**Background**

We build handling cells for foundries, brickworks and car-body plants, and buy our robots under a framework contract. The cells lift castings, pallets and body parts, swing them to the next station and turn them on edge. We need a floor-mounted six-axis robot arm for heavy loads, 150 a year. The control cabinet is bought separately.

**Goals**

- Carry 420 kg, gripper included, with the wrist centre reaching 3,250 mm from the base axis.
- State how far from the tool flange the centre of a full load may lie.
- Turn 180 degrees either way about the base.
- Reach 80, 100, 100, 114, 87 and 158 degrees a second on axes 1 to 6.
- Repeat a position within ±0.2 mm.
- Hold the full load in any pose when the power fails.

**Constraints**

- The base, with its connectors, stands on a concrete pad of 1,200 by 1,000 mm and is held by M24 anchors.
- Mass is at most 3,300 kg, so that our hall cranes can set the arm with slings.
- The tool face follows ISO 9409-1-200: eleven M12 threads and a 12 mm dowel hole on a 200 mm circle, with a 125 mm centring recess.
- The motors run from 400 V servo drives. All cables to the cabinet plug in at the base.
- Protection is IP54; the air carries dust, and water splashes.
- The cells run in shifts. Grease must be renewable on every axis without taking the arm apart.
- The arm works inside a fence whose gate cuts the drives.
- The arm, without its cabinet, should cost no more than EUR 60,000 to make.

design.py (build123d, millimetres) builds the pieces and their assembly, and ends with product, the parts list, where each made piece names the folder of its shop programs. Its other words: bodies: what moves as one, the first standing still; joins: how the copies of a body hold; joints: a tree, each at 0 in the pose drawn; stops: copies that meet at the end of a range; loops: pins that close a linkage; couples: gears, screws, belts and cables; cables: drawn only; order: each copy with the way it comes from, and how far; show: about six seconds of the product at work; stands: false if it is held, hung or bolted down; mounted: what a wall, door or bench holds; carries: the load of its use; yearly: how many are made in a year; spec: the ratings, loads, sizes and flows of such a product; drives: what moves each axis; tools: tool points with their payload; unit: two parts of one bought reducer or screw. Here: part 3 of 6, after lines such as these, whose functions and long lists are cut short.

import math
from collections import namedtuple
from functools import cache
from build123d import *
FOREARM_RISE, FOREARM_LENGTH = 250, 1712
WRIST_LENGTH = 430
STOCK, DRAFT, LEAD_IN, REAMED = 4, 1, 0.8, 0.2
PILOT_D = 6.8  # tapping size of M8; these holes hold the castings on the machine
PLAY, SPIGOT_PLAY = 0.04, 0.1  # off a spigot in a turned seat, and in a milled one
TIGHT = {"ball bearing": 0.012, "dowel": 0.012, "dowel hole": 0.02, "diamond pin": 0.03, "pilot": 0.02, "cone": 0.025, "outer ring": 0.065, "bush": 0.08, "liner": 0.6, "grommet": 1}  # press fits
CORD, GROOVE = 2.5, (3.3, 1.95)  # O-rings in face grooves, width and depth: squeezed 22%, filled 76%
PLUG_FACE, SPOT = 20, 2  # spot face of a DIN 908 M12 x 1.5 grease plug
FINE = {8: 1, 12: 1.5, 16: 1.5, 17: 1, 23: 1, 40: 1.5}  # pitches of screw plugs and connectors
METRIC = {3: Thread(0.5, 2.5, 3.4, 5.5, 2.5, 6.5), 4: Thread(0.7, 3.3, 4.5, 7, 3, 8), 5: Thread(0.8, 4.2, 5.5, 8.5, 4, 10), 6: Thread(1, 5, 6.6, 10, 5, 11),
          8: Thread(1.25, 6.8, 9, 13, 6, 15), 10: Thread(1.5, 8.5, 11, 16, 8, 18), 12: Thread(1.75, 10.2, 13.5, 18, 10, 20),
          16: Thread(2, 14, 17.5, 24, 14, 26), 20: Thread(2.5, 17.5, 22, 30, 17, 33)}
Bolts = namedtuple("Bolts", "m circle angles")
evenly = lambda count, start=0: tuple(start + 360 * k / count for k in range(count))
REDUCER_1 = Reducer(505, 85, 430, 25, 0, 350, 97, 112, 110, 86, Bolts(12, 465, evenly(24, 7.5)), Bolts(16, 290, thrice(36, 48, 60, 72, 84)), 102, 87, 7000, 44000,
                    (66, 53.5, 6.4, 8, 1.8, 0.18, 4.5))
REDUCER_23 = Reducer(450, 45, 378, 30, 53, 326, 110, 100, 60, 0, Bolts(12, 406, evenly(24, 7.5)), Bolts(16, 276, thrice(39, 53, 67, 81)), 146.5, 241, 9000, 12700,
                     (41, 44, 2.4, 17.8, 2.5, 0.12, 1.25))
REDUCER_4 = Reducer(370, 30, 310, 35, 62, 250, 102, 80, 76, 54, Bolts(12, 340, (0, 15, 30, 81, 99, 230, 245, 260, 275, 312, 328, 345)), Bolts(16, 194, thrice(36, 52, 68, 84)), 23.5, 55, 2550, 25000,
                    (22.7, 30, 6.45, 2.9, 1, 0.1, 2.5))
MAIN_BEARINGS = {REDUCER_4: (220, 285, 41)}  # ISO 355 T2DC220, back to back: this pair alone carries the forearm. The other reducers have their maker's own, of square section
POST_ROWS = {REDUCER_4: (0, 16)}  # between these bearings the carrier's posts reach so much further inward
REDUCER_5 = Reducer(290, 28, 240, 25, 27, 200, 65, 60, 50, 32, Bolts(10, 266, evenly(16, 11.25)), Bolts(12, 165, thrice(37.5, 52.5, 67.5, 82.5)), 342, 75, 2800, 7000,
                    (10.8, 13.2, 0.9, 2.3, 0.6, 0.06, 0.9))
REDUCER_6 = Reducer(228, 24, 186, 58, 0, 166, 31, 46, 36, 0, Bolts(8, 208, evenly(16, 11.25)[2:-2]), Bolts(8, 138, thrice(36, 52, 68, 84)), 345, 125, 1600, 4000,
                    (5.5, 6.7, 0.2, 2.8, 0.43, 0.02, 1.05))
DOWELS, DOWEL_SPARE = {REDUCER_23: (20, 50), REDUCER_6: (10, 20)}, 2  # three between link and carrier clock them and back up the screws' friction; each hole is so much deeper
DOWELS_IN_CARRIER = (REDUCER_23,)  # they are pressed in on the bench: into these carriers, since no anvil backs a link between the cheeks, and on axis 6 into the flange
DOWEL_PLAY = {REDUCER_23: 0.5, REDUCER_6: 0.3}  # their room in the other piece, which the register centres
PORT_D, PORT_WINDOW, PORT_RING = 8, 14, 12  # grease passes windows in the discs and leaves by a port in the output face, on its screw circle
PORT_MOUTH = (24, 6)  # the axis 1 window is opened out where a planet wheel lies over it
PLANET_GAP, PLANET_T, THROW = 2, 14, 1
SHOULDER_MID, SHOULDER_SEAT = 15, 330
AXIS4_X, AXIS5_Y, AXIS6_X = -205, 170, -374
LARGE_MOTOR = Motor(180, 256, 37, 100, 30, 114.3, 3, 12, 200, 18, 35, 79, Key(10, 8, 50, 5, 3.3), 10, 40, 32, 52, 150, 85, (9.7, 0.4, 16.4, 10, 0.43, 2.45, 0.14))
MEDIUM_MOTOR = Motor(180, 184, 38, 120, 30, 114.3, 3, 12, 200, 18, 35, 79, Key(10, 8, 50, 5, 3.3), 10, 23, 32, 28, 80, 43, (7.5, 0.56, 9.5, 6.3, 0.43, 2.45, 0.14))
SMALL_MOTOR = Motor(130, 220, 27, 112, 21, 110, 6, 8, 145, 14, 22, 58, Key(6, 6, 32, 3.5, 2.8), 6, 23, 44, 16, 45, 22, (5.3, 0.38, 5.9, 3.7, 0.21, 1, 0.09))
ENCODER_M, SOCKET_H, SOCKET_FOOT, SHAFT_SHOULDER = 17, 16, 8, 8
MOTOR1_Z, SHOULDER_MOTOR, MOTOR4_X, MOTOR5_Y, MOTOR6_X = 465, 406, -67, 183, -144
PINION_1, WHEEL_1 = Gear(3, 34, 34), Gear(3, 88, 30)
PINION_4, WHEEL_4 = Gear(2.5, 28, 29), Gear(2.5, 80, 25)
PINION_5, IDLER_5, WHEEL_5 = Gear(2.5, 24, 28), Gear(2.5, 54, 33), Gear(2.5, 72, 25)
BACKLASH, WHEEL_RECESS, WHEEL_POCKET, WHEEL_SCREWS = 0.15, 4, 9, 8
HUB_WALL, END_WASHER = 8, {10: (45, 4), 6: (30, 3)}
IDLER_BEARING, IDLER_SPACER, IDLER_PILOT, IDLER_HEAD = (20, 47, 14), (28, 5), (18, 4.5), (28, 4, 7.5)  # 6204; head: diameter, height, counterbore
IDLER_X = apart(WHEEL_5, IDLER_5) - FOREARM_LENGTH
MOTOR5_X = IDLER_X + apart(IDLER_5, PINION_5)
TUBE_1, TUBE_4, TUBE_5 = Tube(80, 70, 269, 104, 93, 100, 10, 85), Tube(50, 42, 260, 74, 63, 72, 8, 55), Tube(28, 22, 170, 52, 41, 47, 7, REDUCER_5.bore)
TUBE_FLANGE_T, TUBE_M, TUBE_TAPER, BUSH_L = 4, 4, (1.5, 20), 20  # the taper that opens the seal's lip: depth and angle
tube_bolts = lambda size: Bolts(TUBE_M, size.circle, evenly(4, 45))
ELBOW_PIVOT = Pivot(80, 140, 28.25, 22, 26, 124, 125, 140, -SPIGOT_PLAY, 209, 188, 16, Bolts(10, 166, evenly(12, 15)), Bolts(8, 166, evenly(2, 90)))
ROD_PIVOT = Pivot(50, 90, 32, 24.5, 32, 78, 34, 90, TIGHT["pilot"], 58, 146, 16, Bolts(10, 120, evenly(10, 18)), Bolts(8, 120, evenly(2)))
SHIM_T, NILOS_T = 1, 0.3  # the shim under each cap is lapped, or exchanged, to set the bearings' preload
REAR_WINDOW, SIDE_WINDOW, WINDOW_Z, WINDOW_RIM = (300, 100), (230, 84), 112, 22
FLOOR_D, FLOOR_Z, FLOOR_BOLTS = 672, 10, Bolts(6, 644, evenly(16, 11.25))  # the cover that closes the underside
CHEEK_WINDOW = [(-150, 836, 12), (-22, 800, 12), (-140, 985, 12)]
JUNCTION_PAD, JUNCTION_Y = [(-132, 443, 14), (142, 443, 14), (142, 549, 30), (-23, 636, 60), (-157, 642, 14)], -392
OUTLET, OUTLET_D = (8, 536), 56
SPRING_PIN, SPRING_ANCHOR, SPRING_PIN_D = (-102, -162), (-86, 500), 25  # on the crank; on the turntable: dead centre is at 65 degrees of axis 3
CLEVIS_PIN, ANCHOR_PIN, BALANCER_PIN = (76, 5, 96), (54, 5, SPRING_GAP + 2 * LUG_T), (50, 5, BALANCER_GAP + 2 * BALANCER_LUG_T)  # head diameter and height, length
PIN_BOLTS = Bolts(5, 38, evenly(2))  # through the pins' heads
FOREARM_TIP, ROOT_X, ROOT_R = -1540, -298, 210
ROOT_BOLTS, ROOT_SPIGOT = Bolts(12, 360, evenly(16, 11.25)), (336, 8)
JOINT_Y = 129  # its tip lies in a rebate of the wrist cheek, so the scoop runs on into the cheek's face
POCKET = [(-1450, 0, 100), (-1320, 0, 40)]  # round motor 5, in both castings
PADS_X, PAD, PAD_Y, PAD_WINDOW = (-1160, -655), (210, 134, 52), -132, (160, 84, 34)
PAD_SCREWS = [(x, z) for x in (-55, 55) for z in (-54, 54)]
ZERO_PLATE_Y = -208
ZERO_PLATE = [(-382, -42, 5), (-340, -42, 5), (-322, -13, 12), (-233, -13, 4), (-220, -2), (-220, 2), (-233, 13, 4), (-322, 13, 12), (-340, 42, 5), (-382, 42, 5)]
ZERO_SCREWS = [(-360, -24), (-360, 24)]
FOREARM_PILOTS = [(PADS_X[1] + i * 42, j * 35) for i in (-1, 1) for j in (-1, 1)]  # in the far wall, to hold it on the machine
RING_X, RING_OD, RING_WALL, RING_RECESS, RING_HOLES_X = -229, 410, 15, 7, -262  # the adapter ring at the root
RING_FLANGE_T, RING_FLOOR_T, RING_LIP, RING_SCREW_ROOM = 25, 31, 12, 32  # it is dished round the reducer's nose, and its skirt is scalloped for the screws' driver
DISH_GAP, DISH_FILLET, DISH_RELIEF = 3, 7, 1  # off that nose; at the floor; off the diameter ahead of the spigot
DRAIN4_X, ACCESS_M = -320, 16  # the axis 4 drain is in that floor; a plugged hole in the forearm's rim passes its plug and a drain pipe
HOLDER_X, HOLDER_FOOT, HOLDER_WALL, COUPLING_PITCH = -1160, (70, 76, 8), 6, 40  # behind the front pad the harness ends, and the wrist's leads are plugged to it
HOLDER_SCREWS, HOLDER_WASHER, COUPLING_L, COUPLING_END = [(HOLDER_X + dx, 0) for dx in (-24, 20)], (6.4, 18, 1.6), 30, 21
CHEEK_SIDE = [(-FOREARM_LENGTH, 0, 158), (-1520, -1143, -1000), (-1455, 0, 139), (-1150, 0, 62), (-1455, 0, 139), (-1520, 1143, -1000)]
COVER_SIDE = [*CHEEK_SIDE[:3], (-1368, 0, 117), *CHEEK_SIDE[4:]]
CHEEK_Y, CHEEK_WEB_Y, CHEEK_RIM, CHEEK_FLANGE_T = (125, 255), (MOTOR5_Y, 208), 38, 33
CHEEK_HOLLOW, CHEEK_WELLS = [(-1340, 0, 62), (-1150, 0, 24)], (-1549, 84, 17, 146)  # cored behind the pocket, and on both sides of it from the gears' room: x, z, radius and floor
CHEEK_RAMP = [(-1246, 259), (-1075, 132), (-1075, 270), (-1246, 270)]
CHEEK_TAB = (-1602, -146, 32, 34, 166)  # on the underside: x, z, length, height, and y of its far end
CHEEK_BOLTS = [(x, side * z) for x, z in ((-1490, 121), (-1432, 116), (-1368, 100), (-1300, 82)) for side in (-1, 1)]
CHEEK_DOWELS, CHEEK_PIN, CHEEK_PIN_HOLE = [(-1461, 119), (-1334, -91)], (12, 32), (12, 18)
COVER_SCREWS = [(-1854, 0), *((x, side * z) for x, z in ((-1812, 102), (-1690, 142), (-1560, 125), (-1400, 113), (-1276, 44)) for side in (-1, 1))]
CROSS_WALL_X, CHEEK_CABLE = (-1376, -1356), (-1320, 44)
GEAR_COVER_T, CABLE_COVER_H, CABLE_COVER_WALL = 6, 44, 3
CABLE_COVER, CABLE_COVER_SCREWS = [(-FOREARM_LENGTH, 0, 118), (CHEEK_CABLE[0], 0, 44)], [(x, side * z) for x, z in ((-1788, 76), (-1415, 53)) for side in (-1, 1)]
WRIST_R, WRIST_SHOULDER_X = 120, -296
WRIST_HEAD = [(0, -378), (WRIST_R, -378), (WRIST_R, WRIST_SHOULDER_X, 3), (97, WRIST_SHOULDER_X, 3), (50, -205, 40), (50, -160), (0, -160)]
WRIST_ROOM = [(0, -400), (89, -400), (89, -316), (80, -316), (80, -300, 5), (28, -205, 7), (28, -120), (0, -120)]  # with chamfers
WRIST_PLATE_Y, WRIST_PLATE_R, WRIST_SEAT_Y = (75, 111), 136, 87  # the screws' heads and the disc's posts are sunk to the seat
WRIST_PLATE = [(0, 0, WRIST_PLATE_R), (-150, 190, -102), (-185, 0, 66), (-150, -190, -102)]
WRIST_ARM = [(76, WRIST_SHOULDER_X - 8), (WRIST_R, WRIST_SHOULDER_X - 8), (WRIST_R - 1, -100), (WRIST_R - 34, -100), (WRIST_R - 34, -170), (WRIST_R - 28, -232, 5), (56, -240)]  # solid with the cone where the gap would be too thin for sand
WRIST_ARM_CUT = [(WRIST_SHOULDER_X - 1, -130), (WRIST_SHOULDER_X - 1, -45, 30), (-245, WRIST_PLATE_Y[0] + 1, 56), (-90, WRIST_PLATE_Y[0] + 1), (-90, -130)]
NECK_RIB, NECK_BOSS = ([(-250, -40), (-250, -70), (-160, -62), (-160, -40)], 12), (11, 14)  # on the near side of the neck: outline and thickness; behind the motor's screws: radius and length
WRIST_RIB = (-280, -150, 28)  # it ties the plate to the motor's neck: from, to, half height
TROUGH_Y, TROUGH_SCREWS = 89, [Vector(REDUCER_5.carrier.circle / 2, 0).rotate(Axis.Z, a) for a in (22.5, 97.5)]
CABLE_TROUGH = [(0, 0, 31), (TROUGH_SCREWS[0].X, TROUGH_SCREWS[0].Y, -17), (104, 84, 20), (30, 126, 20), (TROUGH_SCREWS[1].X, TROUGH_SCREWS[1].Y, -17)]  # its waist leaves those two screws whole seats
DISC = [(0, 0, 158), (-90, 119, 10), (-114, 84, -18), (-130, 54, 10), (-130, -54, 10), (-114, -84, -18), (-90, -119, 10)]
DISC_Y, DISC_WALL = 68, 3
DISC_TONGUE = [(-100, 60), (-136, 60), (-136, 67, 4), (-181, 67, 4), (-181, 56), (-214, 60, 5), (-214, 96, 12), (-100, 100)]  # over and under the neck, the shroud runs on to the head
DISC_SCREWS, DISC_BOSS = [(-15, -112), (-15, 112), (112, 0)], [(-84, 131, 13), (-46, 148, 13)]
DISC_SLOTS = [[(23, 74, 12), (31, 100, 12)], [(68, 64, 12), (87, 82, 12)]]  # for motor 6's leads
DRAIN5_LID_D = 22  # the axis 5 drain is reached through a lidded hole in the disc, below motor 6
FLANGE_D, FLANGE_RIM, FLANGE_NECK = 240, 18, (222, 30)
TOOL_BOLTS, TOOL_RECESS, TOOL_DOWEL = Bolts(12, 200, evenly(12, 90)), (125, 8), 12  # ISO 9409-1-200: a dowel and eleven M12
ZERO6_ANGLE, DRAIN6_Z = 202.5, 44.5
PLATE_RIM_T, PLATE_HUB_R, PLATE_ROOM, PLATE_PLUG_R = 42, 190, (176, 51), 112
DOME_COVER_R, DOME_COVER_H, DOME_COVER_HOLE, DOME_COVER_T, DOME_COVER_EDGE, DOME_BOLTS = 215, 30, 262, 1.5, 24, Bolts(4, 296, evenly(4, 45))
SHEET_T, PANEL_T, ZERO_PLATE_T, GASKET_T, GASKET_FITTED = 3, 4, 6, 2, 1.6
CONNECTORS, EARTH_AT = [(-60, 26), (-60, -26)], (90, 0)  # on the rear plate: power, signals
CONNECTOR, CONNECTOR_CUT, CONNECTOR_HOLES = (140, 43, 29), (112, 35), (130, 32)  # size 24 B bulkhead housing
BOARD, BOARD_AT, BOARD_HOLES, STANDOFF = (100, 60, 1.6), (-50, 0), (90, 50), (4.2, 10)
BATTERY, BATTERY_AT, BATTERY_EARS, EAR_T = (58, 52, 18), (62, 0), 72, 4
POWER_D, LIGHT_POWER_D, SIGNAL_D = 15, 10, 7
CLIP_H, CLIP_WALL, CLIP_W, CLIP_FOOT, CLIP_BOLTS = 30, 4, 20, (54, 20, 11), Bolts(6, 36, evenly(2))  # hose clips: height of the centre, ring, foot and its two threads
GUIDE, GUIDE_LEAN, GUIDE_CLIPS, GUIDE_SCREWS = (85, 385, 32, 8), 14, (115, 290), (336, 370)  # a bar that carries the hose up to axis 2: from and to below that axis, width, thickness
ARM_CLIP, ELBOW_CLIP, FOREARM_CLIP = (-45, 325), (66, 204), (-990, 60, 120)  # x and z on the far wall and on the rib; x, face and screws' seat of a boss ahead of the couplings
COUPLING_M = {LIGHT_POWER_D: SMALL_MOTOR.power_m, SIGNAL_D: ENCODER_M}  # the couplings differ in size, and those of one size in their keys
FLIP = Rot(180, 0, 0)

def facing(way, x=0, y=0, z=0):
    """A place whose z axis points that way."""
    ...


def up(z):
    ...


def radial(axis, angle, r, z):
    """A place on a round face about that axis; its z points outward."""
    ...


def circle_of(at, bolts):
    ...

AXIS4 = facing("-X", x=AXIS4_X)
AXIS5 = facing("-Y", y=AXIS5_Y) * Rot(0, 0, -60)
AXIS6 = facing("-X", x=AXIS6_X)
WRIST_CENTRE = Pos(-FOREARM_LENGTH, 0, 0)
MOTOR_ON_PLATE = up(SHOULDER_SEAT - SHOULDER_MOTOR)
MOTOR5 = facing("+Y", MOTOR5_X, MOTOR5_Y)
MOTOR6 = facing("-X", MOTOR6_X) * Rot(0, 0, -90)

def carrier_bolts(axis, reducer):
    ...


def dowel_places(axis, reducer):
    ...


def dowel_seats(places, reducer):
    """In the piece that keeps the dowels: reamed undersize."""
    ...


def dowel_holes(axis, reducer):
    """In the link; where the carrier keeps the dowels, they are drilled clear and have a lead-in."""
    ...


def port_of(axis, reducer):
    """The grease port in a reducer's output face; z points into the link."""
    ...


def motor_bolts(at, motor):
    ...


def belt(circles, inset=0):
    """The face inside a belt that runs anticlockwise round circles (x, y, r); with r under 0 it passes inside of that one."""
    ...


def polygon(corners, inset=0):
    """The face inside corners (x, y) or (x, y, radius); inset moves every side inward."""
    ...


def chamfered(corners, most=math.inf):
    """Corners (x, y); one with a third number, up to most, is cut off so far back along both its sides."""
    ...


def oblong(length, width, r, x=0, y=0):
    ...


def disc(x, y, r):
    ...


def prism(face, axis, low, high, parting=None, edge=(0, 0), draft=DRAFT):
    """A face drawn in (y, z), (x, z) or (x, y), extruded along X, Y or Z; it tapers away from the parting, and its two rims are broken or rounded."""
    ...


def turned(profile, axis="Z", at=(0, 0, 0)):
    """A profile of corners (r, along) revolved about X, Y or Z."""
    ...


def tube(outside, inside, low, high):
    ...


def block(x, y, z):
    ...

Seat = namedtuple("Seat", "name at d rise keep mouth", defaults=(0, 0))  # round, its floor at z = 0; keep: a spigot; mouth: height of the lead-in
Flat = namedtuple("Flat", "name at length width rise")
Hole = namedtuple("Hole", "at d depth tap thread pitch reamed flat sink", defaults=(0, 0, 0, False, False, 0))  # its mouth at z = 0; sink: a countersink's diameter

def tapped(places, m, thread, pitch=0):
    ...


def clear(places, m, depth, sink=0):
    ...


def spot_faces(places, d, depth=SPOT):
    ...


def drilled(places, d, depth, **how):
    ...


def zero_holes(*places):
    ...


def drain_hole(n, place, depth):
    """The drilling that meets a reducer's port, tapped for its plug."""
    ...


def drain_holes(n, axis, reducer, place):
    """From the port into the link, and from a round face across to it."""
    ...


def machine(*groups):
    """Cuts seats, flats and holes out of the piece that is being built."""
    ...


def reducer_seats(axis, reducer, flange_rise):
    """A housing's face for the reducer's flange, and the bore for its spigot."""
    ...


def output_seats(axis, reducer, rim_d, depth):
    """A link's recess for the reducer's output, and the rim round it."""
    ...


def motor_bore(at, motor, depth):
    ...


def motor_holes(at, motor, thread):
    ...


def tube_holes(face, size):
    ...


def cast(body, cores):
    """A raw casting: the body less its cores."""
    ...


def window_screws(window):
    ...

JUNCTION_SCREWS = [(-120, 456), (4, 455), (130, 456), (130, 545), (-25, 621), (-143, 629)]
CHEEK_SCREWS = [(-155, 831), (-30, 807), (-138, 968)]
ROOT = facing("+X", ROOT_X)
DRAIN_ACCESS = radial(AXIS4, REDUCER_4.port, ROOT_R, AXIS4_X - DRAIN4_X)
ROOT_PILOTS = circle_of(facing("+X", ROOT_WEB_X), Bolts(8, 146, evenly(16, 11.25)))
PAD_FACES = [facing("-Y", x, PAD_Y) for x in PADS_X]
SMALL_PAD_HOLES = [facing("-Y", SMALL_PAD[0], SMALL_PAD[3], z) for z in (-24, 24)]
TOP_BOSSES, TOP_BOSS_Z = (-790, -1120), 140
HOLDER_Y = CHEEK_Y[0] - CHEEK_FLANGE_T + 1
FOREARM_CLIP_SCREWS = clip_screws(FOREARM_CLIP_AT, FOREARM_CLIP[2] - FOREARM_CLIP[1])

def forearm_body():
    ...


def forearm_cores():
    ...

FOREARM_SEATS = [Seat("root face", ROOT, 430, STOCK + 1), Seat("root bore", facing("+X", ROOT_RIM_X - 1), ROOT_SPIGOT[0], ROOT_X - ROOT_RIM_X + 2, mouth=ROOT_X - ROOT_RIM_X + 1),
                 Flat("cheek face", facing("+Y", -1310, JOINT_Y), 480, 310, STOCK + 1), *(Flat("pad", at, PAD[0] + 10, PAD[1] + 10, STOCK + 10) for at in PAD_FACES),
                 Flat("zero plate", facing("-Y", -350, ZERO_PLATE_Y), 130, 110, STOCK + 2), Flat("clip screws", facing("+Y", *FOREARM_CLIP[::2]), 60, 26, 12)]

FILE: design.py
FOREARM_HOLES = [*tapped(circle_of(ROOT, ROOT_BOLTS), 12, 24), *tapped([facing("+Y", x, JOINT_Y, z) for x, z in CHEEK_BOLTS], 12, 24),
                 *drilled([facing("+Y", x, JOINT_Y, z) for x, z in CHEEK_DOWELS], *CHEEK_PIN_HOLE, reamed=True), *tapped([at * Pos(p) for at in PAD_FACES for p in PAD_SCREWS], 5, 12),
                 *tapped([facing("-Y", x, ZERO_PLATE_Y, z) for x, z in ZERO_SCREWS], 5, 16), *tapped(SMALL_PAD_HOLES, 8, 12), *drilled(SMALL_PAD_HOLES, PILOT_D, 46),
                 *tapped([Pos(x + dx, 0, TOP_BOSS_Z) for x in TOP_BOSSES for dx in (-16, 16)], 8, 14), *drilled(ROOT_PILOTS, PILOT_D, 30),
                 *drilled([facing("+Y", x, 130, z) for x, z in FOREARM_PILOTS], PILOT_D, 34), *tapped([facing("-Y", x, HOLDER_Y, z) for x, z in HOLDER_SCREWS], 6, 14),
                 *clear(FOREARM_CLIP_SCREWS, CLIP_BOLTS.m, FOREARM_CLIP[2] - FOREARM_CLIP[1] + 2),
                 Hole(DRAIN_ACCESS, ACCESS_M - FINE[ACCESS_M], ROOT_R - ROOT_SPIGOT[0] / 2 + 2, ACCESS_M, 15, FINE[ACCESS_M])]


def make_forearm():
    with BuildPart() as forearm:
        add(cast(forearm_body(), forearm_cores()))
        machine(FOREARM_SEATS, FOREARM_HOLES)
    return forearm.part


CHEEK_GRIP = 45
IDLER_FACE = facing("+Y", IDLER_X, CHEEK_WEB_Y[1])
GREASE_5 = [facing("-Y", -1451, CHEEK_WEB_Y[0] - STOCK + SPOT, z) for z in (-84, 84)]


@cache
def cheek_body():
    with BuildPart() as cheek:
        add(prism(belt(CHEEK_SIDE), "Y", CHEEK_Y[0] - STOCK, CHEEK_Y[1] + STOCK, CHEEK_Y[0] - STOCK))
        add(prism(polygon(CHEEK_RAMP), "Z", -200, 200), mode=Mode.SUBTRACT)
        x, z, length, height, end = CHEEK_TAB
        add(prism(oblong(length, height, 5, x, z), "Y", CHEEK_Y[0] - STOCK, end, CHEEK_Y[0] - STOCK, (0, 3)))
    return cheek.part


@cache
def cheek_cores():
    near, far = CHEEK_Y
    with BuildPart() as open_side:
        add(prism(belt(POCKET), "Y", near - 40, CHEEK_WEB_Y[0] - STOCK))
        add(prism(belt(CHEEK_HOLLOW), "Y", near - 40, CHEEK_WEB_Y[0] - STOCK) - prism(polygon(CHEEK_RAMP, -20), "Z", -200, 200))
        add(prism(disc(-FOREARM_LENGTH, 0, REDUCER_5.flange_d / 2 + 2 - STOCK), "Y", near - 40, AXIS5_Y - STOCK))
    with BuildPart() as gear_side:
        add(prism(belt(COVER_SIDE, CHEEK_RIM), "Y", CHEEK_WEB_Y[1], far + 40))
        add(block(CROSS_WALL_X, (near, far + STOCK), (-200, 200)), mode=Mode.SUBTRACT)
        add([prism(disc(x, 0, d / 2), "Y", near, far) for x, d in ((-FOREARM_LENGTH, REDUCER_5.body_d - 2 * STOCK), (MOTOR5_X, SMALL_MOTOR.spigot_d - 2 * STOCK), CHEEK_CABLE)])
        x, z, r, floor = CHEEK_WELLS
        add([prism(disc(x, side * z, r), "Y", floor, far) for side in (-1, 1)])
        add(prism(disc(IDLER_X, 0, 18), "Y", CHEEK_WEB_Y[1] - 1, CHEEK_WEB_Y[1] + STOCK), mode=Mode.SUBTRACT)
    return [open_side.part, gear_side.part]


CHEEK_SEATS = [Flat("near face", facing("-Y", -1478, CHEEK_Y[0]), 800, 360, STOCK + 1), Flat("forearm face", facing("-Y", FOREARM_TIP - 0.5 + 235, JOINT_Y), 470, 330, JOINT_Y - CHEEK_Y[0] + 1),
               *reducer_seats(WRIST_CENTRE * AXIS5, REDUCER_5, AXIS5_Y - CHEEK_Y[0] + 1),
               Flat("motor face", MOTOR5 * FLIP, SMALL_MOTOR.side + 4, SMALL_MOTOR.side + 4, STOCK + 1), motor_bore(MOTOR5, SMALL_MOTOR, 27),
               Flat("cover face", facing("+Y", -1555, CHEEK_Y[1]), 650, 330, STOCK + 1), Seat("idler boss", IDLER_FACE, 42, STOCK + 1)]
CHEEK_HOLES = [*tapped(circle_of(WRIST_CENTRE * AXIS5, REDUCER_5.case), 10, 22), *motor_holes(MOTOR5, SMALL_MOTOR, 16),
               *clear([facing("+Y", x, CHEEK_Y[1], z) for x, z in CHEEK_BOLTS], 12, CHEEK_Y[1] - JOINT_Y + 2, CHEEK_Y[1] - JOINT_Y - CHEEK_GRIP),
               *drilled([facing("-Y", x, JOINT_Y, z) for x, z in CHEEK_DOWELS], *CHEEK_PIN_HOLE, reamed=True), *tapped([facing("+Y", x, CHEEK_Y[1], z) for x, z in COVER_SCREWS], 6, 14),
               *drilled([IDLER_FACE], IDLER_PILOT[0], 5, flat=True), *tapped([IDLER_FACE], 8, 20), *spot_faces(GREASE_5, PLUG_FACE), *tapped(GREASE_5, 12, 32, 1.5),
               *zero_holes(facing("-Z", -FOREARM_LENGTH, AXIS5_Y + 15, 1 - CHEEK_SIDE[0][2]))]


def make_wrist_cheek():
    with BuildPart() as cheek:
        add(cast(cheek_body(), cheek_cores()))
        machine(CHEEK_SEATS, CHEEK_HOLES)
    return cheek.part


# ======== Wrist body

CASE6_GRIP, CASE6_GROOVE = 72, (18, 80)  # the heads lie behind the end of the reducer's bore
SEAL5_Y = AXIS5_Y - REDUCER_5.output
GREASE_6 = [Pos(-180, 0, 50), Pos(-250, 0, 73.8) * Rot(0, 28, 0)]  # on top of the neck and of the cone
DRAIN_5 = port_of(AXIS5, REDUCER_5) * up(SEAL5_Y - WRIST_PLATE_Y[0])
DRAIN5_LID = Pos(DRAIN_5.position.X, DRAIN_5.position.Z, WRIST_SEAT_Y - DISC_Y - DISC_WALL)  # on the inside of the wrist disc, in its frame

@cache
def wrist_body():
    near, far = WRIST_PLATE_Y
    with BuildPart() as wrist:
        add(turned(WRIST_ARM, "X"))
        add(prism(polygon(WRIST_ARM_CUT), "Z", -130, 130), mode=Mode.SUBTRACT)
        add(block((-190, -90), (far + STOCK - 1, 130), (-130, 130)), mode=Mode.SUBTRACT)
        add(turned(WRIST_HEAD, "X"))
        add(prism(oblong(SMALL_MOTOR.side, SMALL_MOTOR.side, 12), "X", MOTOR6_X - 20, MOTOR6_X + STOCK))
        add(prism(belt(WRIST_PLATE), "Y", near, far + STOCK, near))
        add(prism(oblong(WRIST_RIB[1] - WRIST_RIB[0], 2 * WRIST_RIB[2], 12, sum(WRIST_RIB[:2]) / 2), "Y", 0, near + 10))
        add(prism(polygon(NECK_RIB[0]), "Z", -NECK_RIB[1] / 2, NECK_RIB[1] / 2, 0))
        add([at * prism(disc(0, 0, NECK_BOSS[0]), "Z", 10, 20 + NECK_BOSS[1], edge=(0, 4)) for at in motor_bolts(MOTOR6, SMALL_MOTOR)])
    return wrist.part


def wrist_cores():
    return [turned(chamfered(WRIST_ROOM), "X"), prism(disc(0, 0, TUBE_5.seal_d / 2 - STOCK), "Y", 60, 140) + prism(belt(CABLE_TROUGH), "Y", 60, TROUGH_Y)]


WRIST_SEATS = [Seat("reducer face", AXIS6, 2 * WRIST_R + 8, STOCK + 1), reducer_seats(AXIS6, REDUCER_6, 0)[1],
               Flat("motor face", MOTOR6 * FLIP, SMALL_MOTOR.side + 2, SMALL_MOTOR.side + 2, STOCK + 1), motor_bore(MOTOR6, SMALL_MOTOR, 7),
               Flat("far face", facing("+Y", -45, WRIST_PLATE_Y[1]), 390, 290, 11), output_seats(AXIS5, REDUCER_5, 0, 6)[1],
               Seat("seal bore", facing("+Y", y=SEAL5_Y - TUBE_5.seal_t), TUBE_5.seal_d, TUBE_5.seal_t + 1, mouth=TUBE_5.seal_t)]
CASE6_REAR = [p * FLIP for p in circle_of(AXIS6 * up(-CASE6_GRIP), REDUCER_6.case)]
CARRIER5_HEADS = circle_of(AXIS5 * up(AXIS5_Y - WRIST_SEAT_Y), REDUCER_5.carrier)
DISC_POSTS = [facing("-Y", x, WRIST_SEAT_Y, z) for x, z in DISC_SCREWS]
WRIST_HOLES = [*spot_faces(CASE6_REAR, *CASE6_GROOVE), *clear(CASE6_REAR, 8, CASE6_GRIP + 2), *motor_holes(MOTOR6, SMALL_MOTOR, 23),
               *spot_faces(CARRIER5_HEADS, METRIC[12].sink, WRIST_SEAT_Y - WRIST_PLATE_Y[0] + 1), *clear(CARRIER5_HEADS, 12, 20),
               *spot_faces(DISC_POSTS, METRIC[10].sink, WRIST_SEAT_Y - WRIST_PLATE_Y[0] + 1), *tapped(DISC_POSTS, 5, 12), *tapped(GREASE_6, 12, 27, 1.5), drain_hole(5, DRAIN_5, SEAL5_Y - WRIST_PLATE_Y[0] + 1),
               *zero_holes(facing("-Z", 0, WRIST_PLATE_Y[1] - 12, -WRIST_PLATE_R), radial(AXIS6, ZERO6_ANGLE, WRIST_R, -12))]


def make_wrist_body():
    with BuildPart() as wrist:
        add(cast(wrist_body(), wrist_cores()))
        machine(WRIST_SEATS, WRIST_HOLES)
    return wrist.part


# ======== Shoulder motor plates and the adapter ring

PLATE_H = SHOULDER_MOTOR - SHOULDER_SEAT
PLATE_PLUGS = [MOTOR_ON_PLATE * FLIP * Pos(0, side * PLATE_PLUG_R) for side in (1, -1)]  # over and under the motor: vent and grease inlet
PLATE_SCREW_SEATS = [p * FLIP for p in circle_of(up(-PLATE_RIM_T), REDUCER_23.case)]


@cache
def motor_plate_casting():
    rim, bore, (room, deep), step = REDUCER_23.flange_d / 2, REDUCER_23.body_d / 2 - STOCK, PLATE_ROOM, STOCK - REDUCER_23.spigot - 2
    hole, top = LARGE_MOTOR.spigot_d / 2 - STOCK, -PLATE_H - STOCK
    return turned([(bore, STOCK), (rim, STOCK), (rim - 1, -PLATE_RIM_T - STOCK), (PLATE_HUB_R, -PLATE_RIM_T - STOCK), (PLATE_HUB_R - 1, top, 6), (hole - 1, top), (hole, -deep),
                   (room - 1, -deep, 4), (room, step), (bore - 1, step)])


PLATE_SEATS = [*reducer_seats(up(0), REDUCER_23, STOCK + 1), Seat("motor face", MOTOR_ON_PLATE * FLIP, 2 * PLATE_HUB_R + 1, STOCK + 1), motor_bore(MOTOR_ON_PLATE, LARGE_MOTOR, 6),
               Seat("screw face", up(-PLATE_RIM_T) * FLIP, REDUCER_23.flange_d + 8, STOCK + 1, keep=2 * PLATE_HUB_R + 4)]
PLATE_HOLES = [*clear(PLATE_SCREW_SEATS, 12, PLATE_RIM_T + 2), *motor_holes(MOTOR_ON_PLATE, LARGE_MOTOR, 20),
               *tapped(PLATE_PLUGS, 12, PLATE_H - PLATE_ROOM[1] + 4, 1.5), *tapped(circle_of(MOTOR_ON_PLATE * FLIP, DOME_BOLTS), 4, 10)]


def make_motor_plate():
    with BuildPart() as plate:
        add(motor_plate_casting())
        machine(PLATE_SEATS, PLATE_HOLES)
    return plate.part


def make_dome_cover():
    r, t, edge = DOME_COVER_R, DOME_COVER_T, DOME_COVER_EDGE
    with BuildPart() as dome:
        add(turned([(DOME_COVER_HOLE / 2, 0), (r - t, 0, edge - t), (r - t, -DOME_COVER_H), (r, -DOME_COVER_H), (r, t, edge), (DOME_COVER_HOLE / 2, t)]))
        machine(DOME_HOLES)
    return dome.part


DOME_HOLES = clear(circle_of(up(DOME_COVER_T), DOME_BOLTS), 4, 3)
OUTPUT4_X = AXIS4_X - REDUCER_4.output
RING_FRONT_X, DISH_D = OUTPUT4_X - RING_FLOOR_T, ROOT_SPIGOT[0] - DISH_RELIEF
RING_SCREW_SEATS = circle_of(ROOT * up(RING_FLANGE_T), ROOT_BOLTS)
RING_RADIAL = [Rot(a, 0, 0) * Pos(RING_HOLES_X, 0, RING_OD / 2 + 0.4) for a in evenly(16)]
RING_EYE = RING_RADIAL[0] * up(0.8)
TUBE4_FACE = facing("-X", RING_FRONT_X + SPOT)
DRAIN_4 = radial(AXIS4, REDUCER_4.port, DISH_D / 2, AXIS4_X - DRAIN4_X)


@cache
def ring_casting():
    rim, spigot, recess, hole = RING_OD / 2, ROOT_SPIGOT[0] / 2 + STOCK, REDUCER_4.carrier_d / 2 - STOCK, TUBE_4.bore / 2
    face, back, lip = ROOT_X - STOCK, ROOT_X + RING_FLANGE_T + STOCK, OUTPUT4_X + RING_RECESS + STOCK
    dish, land = REDUCER_4.body_d / 2 + DISH_GAP, REDUCER_4.carrier_d / 2 + RING_LIP
    with BuildPart() as ring:
        add(turned([(hole + 0.7, RING_FRONT_X), (spigot - 1, RING_FRONT_X), (spigot, face), (rim + 1, face), (rim - 0.5, RING_X), (rim - RING_WALL + 1, RING_X), (rim - RING_WALL, back, 4),
                    (dish + 1, back, 2), (dish, face, DISH_FILLET), (land + 1, face), (land, lip), (recess, lip), (recess - 0.5, face), (hole, face)], "X"))
        add(prism(oblong(34, 10, 2, 0, rim - 3.2), "X", face, RING_HOLES_X + 18, face))
        add([at * prism(disc(0, 0, RING_SCREW_ROOM / 2), "Z", STOCK, RING_X - face, STOCK, draft=-DRAFT) for at in RING_SCREW_SEATS], mode=Mode.SUBTRACT)
    return ring.part


RING_SEATS = [Seat("dish", facing("-X", ROOT_X - ROOT_SPIGOT[1]), RING_OD + 8, ROOT_X - ROOT_SPIGOT[1] - RING_FRONT_X + 1, keep=DISH_D),
              Seat("root face", facing("-X", ROOT_X), RING_OD + 8, ROOT_SPIGOT[1] + 1, keep=ROOT_SPIGOT[0] - SPIGOT_PLAY),
              *output_seats(AXIS4, REDUCER_4, REDUCER_4.carrier_d + 2 * RING_LIP + 6, RING_RECESS),
              Seat("tube face", TUBE4_FACE, TUBE_4.flange_d + 4, SPOT + 1), Seat("tube bore", facing("+X", RING_FRONT_X + 1), TUBE_4.d, RING_FLOOR_T, mouth=OUTPUT4_X - RING_FRONT_X - 1)]
RING_HOLES = [*spot_faces(RING_SCREW_SEATS, METRIC[ROOT_BOLTS.m].sink, STOCK + 1), *clear(RING_SCREW_SEATS, ROOT_BOLTS.m, RING_FLANGE_T + 2), *tapped(carrier_bolts(AXIS4, REDUCER_4), REDUCER_4.carrier.m, RING_FLOOR_T + 4),
              *tapped(RING_RADIAL[1:], 8, 18), *tapped([RING_EYE], 16, 21), *tube_holes(TUBE4_FACE, TUBE_4),
              *drain_holes(4, AXIS4, REDUCER_4, DRAIN_4), *zero_holes(facing("+Y", RING_X - 12, RING_OD / 2))]


def make_adapter_ring():
    with BuildPart() as ring:
        add(ring_casting())
        machine(RING_SEATS, RING_HOLES)
    return ring.part


# ======== Turned pieces. Each is a list of corners (diameter, z); a third number is a chamfer

def outline_of(corners):
    """Corners (r, z) of a turned piece, with its chamfers cut."""
    return chamfered([(d / 2, *rest) for d, *rest in corners])


def lathed(corners):
    return turned(outline_of(corners))


def stub_corners(pivot):
    face = pivot.face - pivot.seat - SHIM_T
    pilot_end, shoulder = face + 4, face + NILOS_T
    shoulder_d, tip = pivot.bore + (pivot.outside - pivot.bore) // 4, shoulder - math.ceil(pivot.width) + 2
    journal, pilot = pivot.bore + TIGHT["cone"], pivot.pilot_d + pivot.pilot_fit
    return [(0, tip), (journal, tip, 1), (journal, shoulder), (shoulder_d, shoulder), (shoulder_d, pilot_end), (pilot, pilot_end, 0.5),
            (pilot, 0), (pivot.cap_d, 0, 0.5), (pivot.cap_d, pivot.cap_t, 1), (0, pivot.cap_t)]


def stub_screw_holes(pivot):
    return clear(circle_of(up(pivot.cap_t), pivot.bolts), pivot.bolts.m, pivot.cap_t + 2, pivot.bolts.m) + tapped(circle_of(up(pivot.cap_t), pivot.jacks), pivot.jacks.m, pivot.cap_t + 3)


def make_stub(pivot):
    with BuildPart() as stub:
        add(lathed(stub_corners(pivot)))
        machine(stub_screw_holes(pivot))
    return stub.part


def make_elbow_axle():
    return make_stub(ELBOW_PIVOT)


def make_rod_axle():
    return make_stub(ROD_PIVOT)


def pin_corners(pin):
    head, high, length = pin
    return [(0, -length), (SPRING_PIN_D - PLAY, -length, 1), (SPRING_PIN_D - PLAY, 0), (head, 0, 0.5), (head, high, 1), (0, high)]


def pin_holes(pin):
    return clear(circle_of(up(pin[1]), PIN_BOLTS), PIN_BOLTS.m, pin[1] + 2)


def make_pin(size):
    with BuildPart() as pin:
        add(lathed(pin_corners(size)))
        machine(pin_holes(size))
    return pin.part


def make_clevis_pin():
    return make_pin(CLEVIS_PIN)


def make_anchor_pin():
    return make_pin(ANCHOR_PIN)


def make_balancer_pin():
    return make_pin(BALANCER_PIN)


def tube_corners(size):
    d, (depth, angle) = size.d - SPIGOT_PLAY, TUBE_TAPER
    return [(size.bore, -size.length, 1), (d - 2 * depth, -size.length), (d, depth / math.tan(math.radians(angle)) - size.length), (d, 0), (size.flange_d, 0), (size.flange_d, TUBE_FLANGE_T, 0.5), (size.bore, TUBE_FLANGE_T, 2)]


def flange_holes(size):
    return clear(circle_of(up(TUBE_FLANGE_T), tube_bolts(size)), TUBE_M, TUBE_FLANGE_T + 2)


def make_cable_tube(size):
    with BuildPart() as guide:
        add(lathed(tube_corners(size)))
        machine(flange_holes(size))
    return guide.part


def make_axis_1_tube():
    return make_cable_tube(TUBE_1)


def make_axis_4_tube():
    return make_cable_tube(TUBE_4)


def make_axis_5_tube():
    return make_cable_tube(TUBE_5)


TOOL_FACE = WRIST_LENGTH + AXIS6_X  # from the reducer's flange
FLANGE_BACK = TOOL_FACE - FLANGE_NECK[1]
FLANGE_CORNERS = [(0, REDUCER_6.output), (REDUCER_6.carrier_d, REDUCER_6.output), (REDUCER_6.carrier_d, FLANGE_BACK, LEAD_IN), (FLANGE_NECK[0], FLANGE_BACK, 1), (FLANGE_NECK[0], TOOL_FACE - FLANGE_RIM),
                  (FLANGE_D, TOOL_FACE - FLANGE_RIM, 1), (FLANGE_D, TOOL_FACE, 1), (TOOL_RECESS[0], TOOL_FACE, LEAD_IN), (TOOL_RECESS[0], TOOL_FACE - TOOL_RECESS[1]), (0, TOOL_FACE - TOOL_RECESS[1])]
TOOL_PLACES = circle_of(up(TOOL_FACE), TOOL_BOLTS)
DRAIN_6 = radial(up(0), REDUCER_6.port, FLANGE_D / 2, DRAIN6_Z)
FLANGE_HOLES = [*tapped(carrier_bolts(up(0), REDUCER_6), 8, 14), *dowel_holes(up(0), REDUCER_6), *drilled(TOOL_PLACES[:1], TOOL_DOWEL, 16, reamed=True), *tapped(TOOL_PLACES[1:], 12, 18)]
FLANGE_CROSS_HOLES = [*drain_holes(6, up(0), REDUCER_6, DRAIN_6), *zero_holes(radial(up(0), ZERO6_ANGLE, FLANGE_D / 2, TOOL_FACE - FLANGE_RIM / 2))]


def make_tool_flange():
    with BuildPart() as flange:
        add(lathed(FLANGE_CORNERS))
        machine(FLANGE_HOLES, FLANGE_CROSS_HOLES)
    return flange.part


# ======== Gears

def teeth(gear):
    """An involute spur gear's face, 20 degrees, with a tooth on +x."""
    r = gear.module * gear.teeth / 2
    base, tip, root = r * math.cos(math.radians(20)), r + gear.module, r - 1.25 * gear.module
    involute = lambda at: math.sqrt(max((at / base) ** 2 - 1, 0)) - math.acos(min(base / at, 1))
    half = lambda at: (math.pi * gear.module / 2 - BACKLASH) / 2 / r + involute(r) - involute(at)
    point = lambda at, angle: (at * math.cos(angle), at * math.sin(angle))
    low, pitch, edges = max(base, root), 2 * math.pi / gear.teeth, []
    for a in (k * pitch for k in range(gear.teeth)):
        for side in (-1, 1):
            edges.append(Edge.make_three_point_arc(*(point(at, a + side * half(at)) for at in (low, (low + tip) / 2, tip))))
            if low > root:
                edges.append(Edge.make_line(point(root, a + side * half(low)), point(low, a + side * half(low))))
        edges.append(Edge.make_three_point_arc(point(tip, a - half(tip)), point(tip, a), point(tip, a + half(tip))))
        edges.append(Edge.make_three_point_arc(point(root, a + half(low)), point(root, a + pitch / 2), point(root, a + pitch - half(low))))
    return Face(Wire(edges))


def tip_d(gear):
    return gear.module * (gear.teeth + 2)


def toothed(corners, gear, top):
    """A turned blank with teeth cut down from the height top."""
    with BuildPart(mode=Mode.PRIVATE) as wheel:
        add(lathed([(c[0] + 2 * (c[0] == tip_d(gear)), *c[1:]) for c in corners]))
        extrude(up(top + 1) * teeth(gear), 200, dir=(0, 0, -1), mode=Mode.INTERSECT)
    return wheel.part


def pinion_corners(gear, motor):
    """The hub stands on the shaft's shoulder, and the end washer bears on the other face."""
    end, hub = motor.shaft_l + 1, motor.shaft_d + 2 * HUB_WALL + 2
    return [(motor.shaft_d, SHAFT_SHOULDER, LEAD_IN), (hub, SHAFT_SHOULDER, 1), (hub, end - gear.width), (tip_d(gear), end - gear.width), (tip_d(gear), end), (motor.shaft_d, end, LEAD_IN)]


def keyway(motor, low, high):
    return block((0, motor.shaft_d / 2 + motor.key.in_hub), (-motor.key.width / 2, motor.key.width / 2), (low, high))


def make_pinion(gear, motor):
    with BuildPart() as pinion:
        add(toothed(pinion_corners(gear, motor), gear, motor.shaft_l + 1))
        add(keyway(motor, 0, motor.shaft_l + 2), mode=Mode.SUBTRACT)
    return pinion.part


def sleeve_flange_d(reducer):
    return reducer.input_d + 50


def wheel_bolts(reducer):
    return Bolts(6, reducer.input_d + 30, evenly(WHEEL_SCREWS, 22.5))


def wheel_corners(gear, reducer):
    seat, pocket = sleeve_flange_d(reducer), gear.width - WHEEL_POCKET
    return [(reducer.bore + 6, WHEEL_RECESS), (seat, WHEEL_RECESS), (seat, 0, LEAD_IN), (tip_d(gear), 0), (tip_d(gear), gear.width), (seat, gear.width, 1), (seat, pocket), (reducer.bore + 6, pocket, 1)]


def wheel_holes(gear, reducer):
    return clear(circle_of(up(gear.width - WHEEL_POCKET), wheel_bolts(reducer)), 6, gear.width - WHEEL_POCKET - 2)


def make_wheel(gear, reducer):
    with BuildPart() as wheel:
        add(toothed(wheel_corners(gear, reducer), gear, gear.width))
        machine(wheel_holes(gear, reducer))
    return wheel.part


def make_axis_1_pinion():
    return make_pinion(PINION_1, LARGE_MOTOR)


def make_axis_4_pinion():
    return make_pinion(PINION_4, MEDIUM_MOTOR)


def make_axis_5_pinion():
    return make_pinion(PINION_5, SMALL_MOTOR)


def make_axis_1_wheel():
    return make_wheel(WHEEL_1, REDUCER_1)


def make_axis_4_wheel():
    return make_wheel(WHEEL_4, REDUCER_4)


def make_axis_5_wheel():
    return make_wheel(WHEEL_5, REDUCER_5)


IDLER_BORE, IDLER_OUTSIDE, IDLER_RING = IDLER_BEARING
IDLER_SEAT = IDLER_OUTSIDE - TIGHT["ball bearing"]
IDLER_CORNERS = [(IDLER_SEAT, 0, LEAD_IN), (tip_d(IDLER_5), 0), (tip_d(IDLER_5), IDLER_5.width), (IDLER_SEAT, IDLER_5.width, LEAD_IN), (IDLER_SEAT, IDLER_5.width - IDLER_RING),
                 (IDLER_SEAT - 6, IDLER_5.width - IDLER_RING), (IDLER_SEAT - 6, IDLER_RING), (IDLER_SEAT, IDLER_RING)]
IDLER_TOP = IDLER_SPACER[1] + IDLER_5.width
IDLER_SCREW_Z = IDLER_TOP + IDLER_HEAD[1] - IDLER_HEAD[2]
IDLER_JOURNAL = IDLER_BORE + TIGHT["ball bearing"]
IDLER_PIN_CORNERS = [(METRIC[8].clear, -IDLER_PILOT[1]), (IDLER_PILOT[0] - PLAY, -IDLER_PILOT[1], 0.5), (IDLER_PILOT[0] - PLAY, 0.5), (IDLER_JOURNAL, 0.5, 0.4), (IDLER_JOURNAL, IDLER_TOP), (IDLER_HEAD[0], IDLER_TOP),
                     (IDLER_HEAD[0], IDLER_TOP + IDLER_HEAD[1], 0.5), (14, IDLER_TOP + IDLER_HEAD[1]), (14, IDLER_SCREW_Z), (METRIC[8].clear, IDLER_SCREW_Z)]


def make_idler():
    return toothed(IDLER_CORNERS, IDLER_5, IDLER_5.width)


def make_idler_pin():
    """Its shoulder stands clear, so that the screw clamps the two inner rings and the two spacers."""
    return lathed(IDLER_PIN_CORNERS)


def washer_corners(bore, outside, thickness):
    return [(bore, 0), (outside, 0), (outside, thickness, 0.5), (bore, thickness)]


SPACER_CORNERS = washer_corners(IDLER_BORE + 0.5, *IDLER_SPACER)


def make_idler_spacer():
    return lathed(SPACER_CORNERS)


def make_large_end_washer():
    return lathed(washer_corners(METRIC[10].clear, *END_WASHER[10]))


def make_small_end_washer():
    return lathed(washer_corners(METRIC[6].clear, *END_WASHER[6]))


# ======== Plates. Each is an outline, a thickness, cut-outs, screw holes (x, y, diameter) and tapped holes (x, y, size)

Plate = namedtuple("Plate", "outline thickness windows holes taps", defaults=((), (), ()))
grid = lambda size, at=(0, 0): [(at[0] + i * size[0] / 2, at[1] + j * size[1] / 2) for i in (-1, 1) for j in (-1, 1)]
passing = lambda points, m: [(x, y, METRIC[m].clear) for x, y in points]
rim_of = lambda window: oblong(window[0] + 2 * WINDOW_RIM, window[1] + 2 * WINDOW_RIM, 10)
CONNECTOR_SCREWS = [p for at in CONNECTORS for p in grid(CONNECTOR_HOLES, at)]
BATTERY_SCREWS = [(BATTERY_AT[0] + side * BATTERY_EARS / 2, BATTERY_AT[1]) for side in (-1, 1)]
points_of = lambda bolts, x=0: [(p.position.X + x, p.position.Y) for p in circle_of(up(0), bolts)]

PAD_COVER = Plate(oblong(*PAD), SHEET_T, holes=passing(PAD_SCREWS, 5))
JUNCTION_COVER = Plate(polygon(JUNCTION_PAD), SHEET_T, holes=[*passing(JUNCTION_SCREWS, 5), (*OUTLET, OUTLET_D)])
CHEEK_COVER = Plate(polygon(CHEEK_WINDOW, -20), SHEET_T, holes=passing(CHEEK_SCREWS, 5))
POINTER = Plate(polygon(ZERO_PLATE), ZERO_PLATE_T, holes=passing(ZERO_SCREWS, 5))
GEAR_COVER = Plate(belt(COVER_SIDE, 2), GEAR_COVER_T, holes=[*passing(COVER_SCREWS, 6), (-FOREARM_LENGTH, 0, TUBE_5.d + 0.4), (CHEEK_CABLE[0], 0, CHEEK_CABLE[1])],
                   taps=[*((x, y, TUBE_M) for x, y in points_of(tube_bolts(TUBE_5), -FOREARM_LENGTH)), *((x, y, 5) for x, y in CABLE_COVER_SCREWS)])
GEAR_ROOM = (belt(COVER_SIDE, CHEEK_RIM - 1) & polygon([(-2000, -200), (CROSS_WALL_X[0] + 1, -200), (CROSS_WALL_X[0] + 1, 200), (-2000, 200)])).face()
GEAR_GASKET = Plate(GEAR_COVER.outline, GASKET_T, [GEAR_ROOM], [*passing(COVER_SCREWS, 6), (CHEEK_CABLE[0], 0, CHEEK_CABLE[1])])
TUBE_GASKETS = {n: Plate(disc(0, 0, t.flange_d / 2), GASKET_T, [disc(0, 0, t.d / 2)], passing(points_of(tube_bolts(t)), TUBE_M)) for n, t in ((1, TUBE_1), (4, TUBE_4), (5, TUBE_5))}
ELBOW_SHIM, ROD_SHIM = (Plate(disc(0, 0, p.cap_d / 2), SHIM_T, [disc(0, 0, p.pilot_d / 2 + 0.5)], passing(points_of(p.bolts), p.bolts.m) + passing(points_of(p.jacks), p.jacks.m)) for p in (ELBOW_PIVOT, ROD_PIVOT))
GREASE_DISC = Plate(disc(0, 0, ELBOW_PIVOT.outside / 2 - 0.3), SHIM_T)  # closes an elbow bearing toward the cables
CONNECTOR_PLATE = Plate(rim_of(REAR_WINDOW), PANEL_T, [oblong(*CONNECTOR_CUT, 2, *at) for at in CONNECTORS], [*passing(window_screws(REAR_WINDOW), 6), (*EARTH_AT, 6)], [(x, y, 4) for x, y in CONNECTOR_SCREWS])
BATTERY_COVER = Plate(rim_of(SIDE_WINDOW), PANEL_T, holes=[*passing(window_screws(SIDE_WINDOW), 6), *((x, y, STANDOFF[0]) for x, y in grid(BOARD_HOLES, BOARD_AT))], taps=[(x, y, 4) for x, y in BATTERY_SCREWS])
REAR_GASKET, SIDE_GASKET = (Plate(rim_of(w), GASKET_T, [oblong(*w, 14)], passing(window_screws(w), 6)) for w in (REAR_WINDOW, SIDE_WINDOW))
FLOOR_COVER = Plate(disc(0, 0, FLOOR_D / 2), SHEET_T, holes=passing(points_of(FLOOR_BOLTS), FLOOR_BOLTS.m))
FLOOR_GASKET = FLOOR_COVER._replace(thickness=GASKET_T, windows=[disc(0, 0, FLOOR_BOLTS.circle - FLOOR_D / 2)])

HOSE_GUIDE = Plate(oblong(GUIDE[1] - GUIDE[0], GUIDE[2], 6, sum(GUIDE[:2]) / 2), GUIDE[3],
                   holes=[*passing([(x, 0) for x in GUIDE_SCREWS], 8), *passing([p for x in GUIDE_CLIPS for p in points_of(CLIP_BOLTS, x)], CLIP_BOLTS.m)])
BATTERY_BOARD = Plate(oblong(*BOARD[:2], 4), BOARD[2], holes=[(x, y, 3.2) for x, y in grid(BOARD_HOLES)])


def make_plate(plate):
    with BuildPart() as sheet:
        with BuildSketch():
            add(plate.outline)
            for window in (*plate.windows, *(disc(x, y, d / 2) for x, y, d in (*plate.holes, *plate.taps))):
                add(window, mode=Mode.SUBTRACT)
        extrude(amount=plate.thickness, dir=(0, 0, 1))
    return sheet.part


def make_pad_cover():
    return make_plate(PAD_COVER)


def make_junction_cover():
    return make_plate(JUNCTION_COVER)


def make_cheek_cover():
    return make_plate(CHEEK_COVER)


def make_zero_pointer():
    return make_plate(POINTER)


def make_gear_cover():
    return make_plate(GEAR_COVER)


def make_connector_plate():
    return make_plate(CONNECTOR_PLATE)


def make_battery_cover():
    return make_plate(BATTERY_COVER)


def make_floor_cover():
    return make_plate(FLOOR_COVER)


def make_floor_gasket():
    return make_plate(FLOOR_GASKET)


def make_rear_gasket():
    return make_plate(REAR_GASKET)


def make_side_gasket():
    return make_plate(SIDE_GASKET)


def make_gear_gasket():
    return make_plate(GEAR_GASKET)


def make_axis_1_gasket():
    return make_plate(TUBE_GASKETS[1])


def make_axis_4_gasket():
    return make_plate(TUBE_GASKETS[4])


def make_axis_5_gasket():
    return make_plate(TUBE_GASKETS[5])


def make_elbow_shim():
    return make_plate(ELBOW_SHIM)


def make_rod_shim():
    return make_plate(ROD_SHIM)


def make_grease_disc():
    return make_plate(GREASE_DISC)


def make_hose_guide():
    return make_plate(HOSE_GUIDE)


def make_battery_board():
    return make_plate(BATTERY_BOARD)


# ======== Printed pieces; the covers are open toward z = 0

POST_D, POST_FLOOR = 16, 6


def make_hood(circles, height, wall, edge, screws, windows=()):
    with BuildPart() as hood:
        add(prism(belt(circles), "Z", 0, height, edge=(0, edge)))
        add(prism(belt(circles, wall), "Z", -1, height - wall, edge=(0, edge - wall)), mode=Mode.SUBTRACT)
        add([prism(disc(x, y, POST_D / 2), "Z", 0, height - 1) for x, y in screws])
        machine(clear([Pos(x, y, height) for x, y in screws], 5, height + 1, height - POST_FLOOR))
        for window in windows:
            extrude(belt(window), height + 1, dir=(0, 0, 1), mode=Mode.SUBTRACT)
    return hood.part


def make_cable_cover():
    return make_hood(CABLE_COVER, CABLE_COVER_H, CABLE_COVER_WALL, 6, CABLE_COVER_SCREWS)


def make_wrist_disc():
    with BuildPart() as cover:
        add(make_hood(DISC, WRIST_SEAT_Y - DISC_Y, DISC_WALL, 4, DISC_SCREWS, DISC_SLOTS))
        add(prism(belt(DISC_BOSS), "Z", WRIST_SEAT_Y - WRIST_PLATE_Y[0] + 1, WRIST_SEAT_Y - DISC_Y + 20, edge=(0, 6)))
        add([prism(polygon([(x, side * y, *r) for x, y, *r in DISC_TONGUE]), "Z", WRIST_SEAT_Y - DISC_Y - 2 * DISC_WALL, WRIST_SEAT_Y - DISC_Y) for side in (-1, 1)])
        add(prism(belt(WRIST_PLATE, -1.5) & polygon([(-200, -150), (-60, -150), (-60, 150), (-200, 150)]), "Z", -1, WRIST_SEAT_Y - WRIST_PLATE_Y[0] + 1), mode=Mode.SUBTRACT)
        machine(drilled([DRAIN5_LID * up(DISC_WALL)], DRAIN5_LID_D, DISC_WALL + 1, flat=True))
    return cover.part


COUPLINGS = {(n, d): facing("+X", HOLDER_X, i * COUPLING_PITCH / 2, j * COUPLING_PITCH / 2 + 2) for n, i in ((5, -1), (6, 1)) for d, j in ((LIGHT_POWER_D, -1), (SIGNAL_D, 1))}


def make_coupling_holder():
    length, width, t = HOLDER_FOOT
    with BuildPart() as holder:
        add(prism(oblong(length, width, 8, HOLDER_X - 2), "Y", HOLDER_Y - t, HOLDER_Y))
        add(prism(polygon([(-width / 2, -width / 2, 14), (HOLDER_Y - t, -width / 2), (HOLDER_Y - t, width / 2), (-width / 2, width / 2, 14)]), "X", HOLDER_X - HOLDER_WALL, HOLDER_X))
        gusset = polygon([(HOLDER_X - 28, HOLDER_Y - t), (HOLDER_X - HOLDER_WALL, COUPLING_PITCH), (HOLDER_X, COUPLING_PITCH), (HOLDER_X + 24, HOLDER_Y - t)])
        add([prism(gusset, "Z", *sorted((side * width / 2, side * (width / 2 - HOLDER_WALL)))) for side in (-1, 1)])
        machine([Hole(at, COUPLING_M[d] + 0.6, HOLDER_WALL + 1, flat=True) for (_, d), at in COUPLINGS.items()], clear([facing("-Y", x, HOLDER_Y - t, z) for x, z in HOLDER_SCREWS], 6, t + 1))
    return holder.part


# ======== Bought: cycloidal reducers, drawn without their teeth and needles

Inside = namedtuple("Inside", "back front ring seal discs journal seat")


def inside(reducer):
    """Along z: the case's two ends, the widths of a main bearing and of the seal, and the room for the two discs. Across: that bearing's bore and outside."""
    back, front, section = -reducer.spigot, reducer.flange_t + reducer.nose, 2 * round((reducer.body_d - reducer.carrier_d) / 5)
    journal, seat, ring = MAIN_BEARINGS.get(reducer, (reducer.carrier_d - section, reducer.carrier_d + section, section))
    seal = min(ring, 10)
    return Inside(back, front, ring, seal, (back + ring + 4, front - seal - ring - 6), journal, seat)


def pillars(reducer, grown=0):
    """The three posts that join the carrier's plates."""
    r, angles = reducer.carrier.circle / 2, reducer.carrier.angles
    first, last = angles[0], angles[len(angles) // 3 - 1]
    with BuildSketch(mode=Mode.PRIVATE) as posts:
        for turn in evenly(3):
            for inward in POST_ROWS.get(reducer, (0,)):
                SlotArc(Edge.make_circle(r - inward, start_angle=turn + first, end_angle=turn + last), METRIC[reducer.carrier.m].clear + 3 + 2 * grown)
    return posts.sketch.faces()


def crank_places(reducer):
    return [Pos((Rot(0, 0, a) * Pos(reducer.crank_r, 0)).position) for a in evenly(3)]


def bearing_heights(reducer):
    room = inside(reducer)
    return [up(room.back), up(room.discs[1] + 4)]


def disc_places(reducer):
    return [up(inside(reducer).discs[0]) * Pos(THROW, 0), up(inside(reducer).discs[1]) * Pos(-THROW, 0) * FLIP]


def sunk_screws(reducer):
    """Case screws whose heads are sunk in the flange, from the output side."""
    return circle_of(up(reducer.flange_t - reducer.case.m), reducer.case)


def through_screws(reducer):
    """Carrier screws that pass from the input side to the link."""
    return [p * FLIP for p in circle_of(up(-reducer.spigot), reducer.carrier)]


def journal_d(reducer):
    return 2 * round(reducer.crank_r / 7)


def centre_d(reducer):
    return reducer.input_d + 10


OUTPUT_TAPPED, CASE_TAPPED, OUTPUT_THREAD = (REDUCER_1, REDUCER_5), (REDUCER_4, REDUCER_6), 32


def groove(bore):
    """For an O-ring of that bore, in a face that looks to +z."""
    return tube(bore + CORD + GROOVE[0], bore + CORD - GROOVE[0], -GROOVE[1], 0)


def make_o_ring(bore):
    """The cord is drawn oblong, with the height and the area of its round section"""
    width = math.pi / 4 * CORD
    return tube(bore + CORD + width, bore + CORD - width, -CORD / 2, CORD / 2)


case_ring, output_ring, motor_ring = lambda reducer: reducer.body_d + 4, lambda reducer: reducer.bore + 28, lambda motor: round(motor.spigot_d + 4)


def make_reducer_case(reducer):
    room, body, seat = inside(reducer), reducer.body_d - SPIGOT_PLAY, inside(reducer).seat
    nose = [(body, reducer.flange_t), (body, room.front, 1)] if reducer.nose else []
    with BuildPart() as case:
        add(lathed([(seat, room.back), (body, room.back, 1), (body, 0), (reducer.flange_d, 0), (reducer.flange_d, reducer.flange_t), *nose, (seat, room.front),
                    (seat, room.discs[1] + 4), (reducer.carrier_d, room.discs[1] + 4), (reducer.carrier_d, room.back + room.ring), (seat, room.back + room.ring)]))
        add(FLIP * groove(case_ring(reducer)), mode=Mode.SUBTRACT)
        holes = circle_of(up(reducer.flange_t), reducer.case)
        machine(drilled(holes, reducer.case.m if reducer in CASE_TAPPED else METRIC[reducer.case.m].clear, reducer.flange_t + 1))
        if reducer in OUTPUT_TAPPED:
            machine(drilled(holes, METRIC[reducer.case.m].sink, reducer.case.m, flat=True))
    return case.part


def make_reducer_carrier(reducer):
    room, plate, output = inside(reducer), inside(reducer).journal - 0.1, reducer.carrier_d - SPIGOT_PLAY
    with BuildPart() as carrier:
        add(tube(plate, centre_d(reducer), room.back, room.discs[0]))
        if reducer.bore:  # the race of the input sleeve's bearing
            add(tube(centre_d(reducer) + 6, 0, room.back + 4, room.back + room.ring - 4), mode=Mode.SUBTRACT)
        add([prism(post, "Z", *room.discs) for post in pillars(reducer)])
        add(lathed([(reducer.bore, room.discs[1]), (plate, room.discs[1]), (plate, room.front - room.seal - 1.9), (output, room.front - room.seal - 1.9), (output, reducer.output, 1), (reducer.bore, reducer.output)]))
        machine(drilled([p * up(room.discs[1] + room.ring) for p in crank_places(reducer)], journal_d(reducer), room.discs[1] + room.ring - room.back + 1, flat=True))
        holes = circle_of(up(reducer.output), reducer.carrier)
        machine(drilled(holes, reducer.carrier.m, OUTPUT_THREAD) if reducer in OUTPUT_TAPPED else clear(holes, reducer.carrier.m, reducer.output - room.back + 1))
        if reducer.bore:
            add(up(reducer.output) * groove(output_ring(reducer)), mode=Mode.SUBTRACT)
        if reducer in DOWELS_IN_CARRIER:
            machine(dowel_seats(dowel_places(up(0), reducer), reducer))
        elif reducer in DOWELS:
            d, length = DOWELS[reducer]
            machine(drilled(dowel_places(up(0), reducer), d + DOWEL_PLAY[reducer], length / 2 + DOWEL_SPARE, flat=True))
        port = port_of(up(0), reducer)
        machine(drilled([port], PORT_D, reducer.output - room.discs[1] + 1), drilled([port * up(room.back - reducer.output) * FLIP], PORT_WINDOW, room.discs[0] - room.back + 1))
        if reducer is REDUCER_1:
            machine(drilled([port * up(room.back - reducer.output) * FLIP], *PORT_MOUTH, flat=True))
        add(port * groove(PORT_RING), mode=Mode.SUBTRACT)
    return carrier.part


def make_reducer_bearing(reducer):
    """An angular contact main bearing, with its rings and rollers in one"""
    room = inside(reducer)
    return tube(room.seat, room.journal, 0, room.ring)


def disc_t(reducer):
    low, high = inside(reducer).discs
    return (high - low) / 2 - 0.5


def make_reducer_disc(reducer):
    with BuildPart() as wheel:
        with BuildSketch():
            Circle(reducer.carrier_d / 2 - THROW - 0.1)
            Circle(centre_d(reducer) / 2, mode=Mode.SUBTRACT)
            add(pillars(reducer, THROW + 0.5), mode=Mode.SUBTRACT)
            with Locations(crank_places(reducer)):
                Circle(journal_d(reducer) / 2 + 4, mode=Mode.SUBTRACT)
            with Locations(circle_of(up(0), reducer.carrier._replace(angles=(reducer.port, -reducer.port)))):
                Circle(PORT_WINDOW / 2, mode=Mode.SUBTRACT)
        extrude(amount=disc_t(reducer))
    return wheel.part


def make_reducer_crank(reducer):
    """A crankshaft with its two eccentrics and its planet wheel."""
    room, planet = inside(reducer), -reducer.spigot - PLANET_GAP
    with BuildPart() as shaft:
        add(tube(journal_d(reducer), 0, planet, room.discs[1] + room.ring))
        add(tube(2 * reducer.crank_r - reducer.input_d - 0.6, 0, planet - PLANET_T, planet))
        add([at * tube(journal_d(reducer) + 8, 0, 0, disc_t(reducer)) for at in disc_places(reducer)])
    return shaft.part
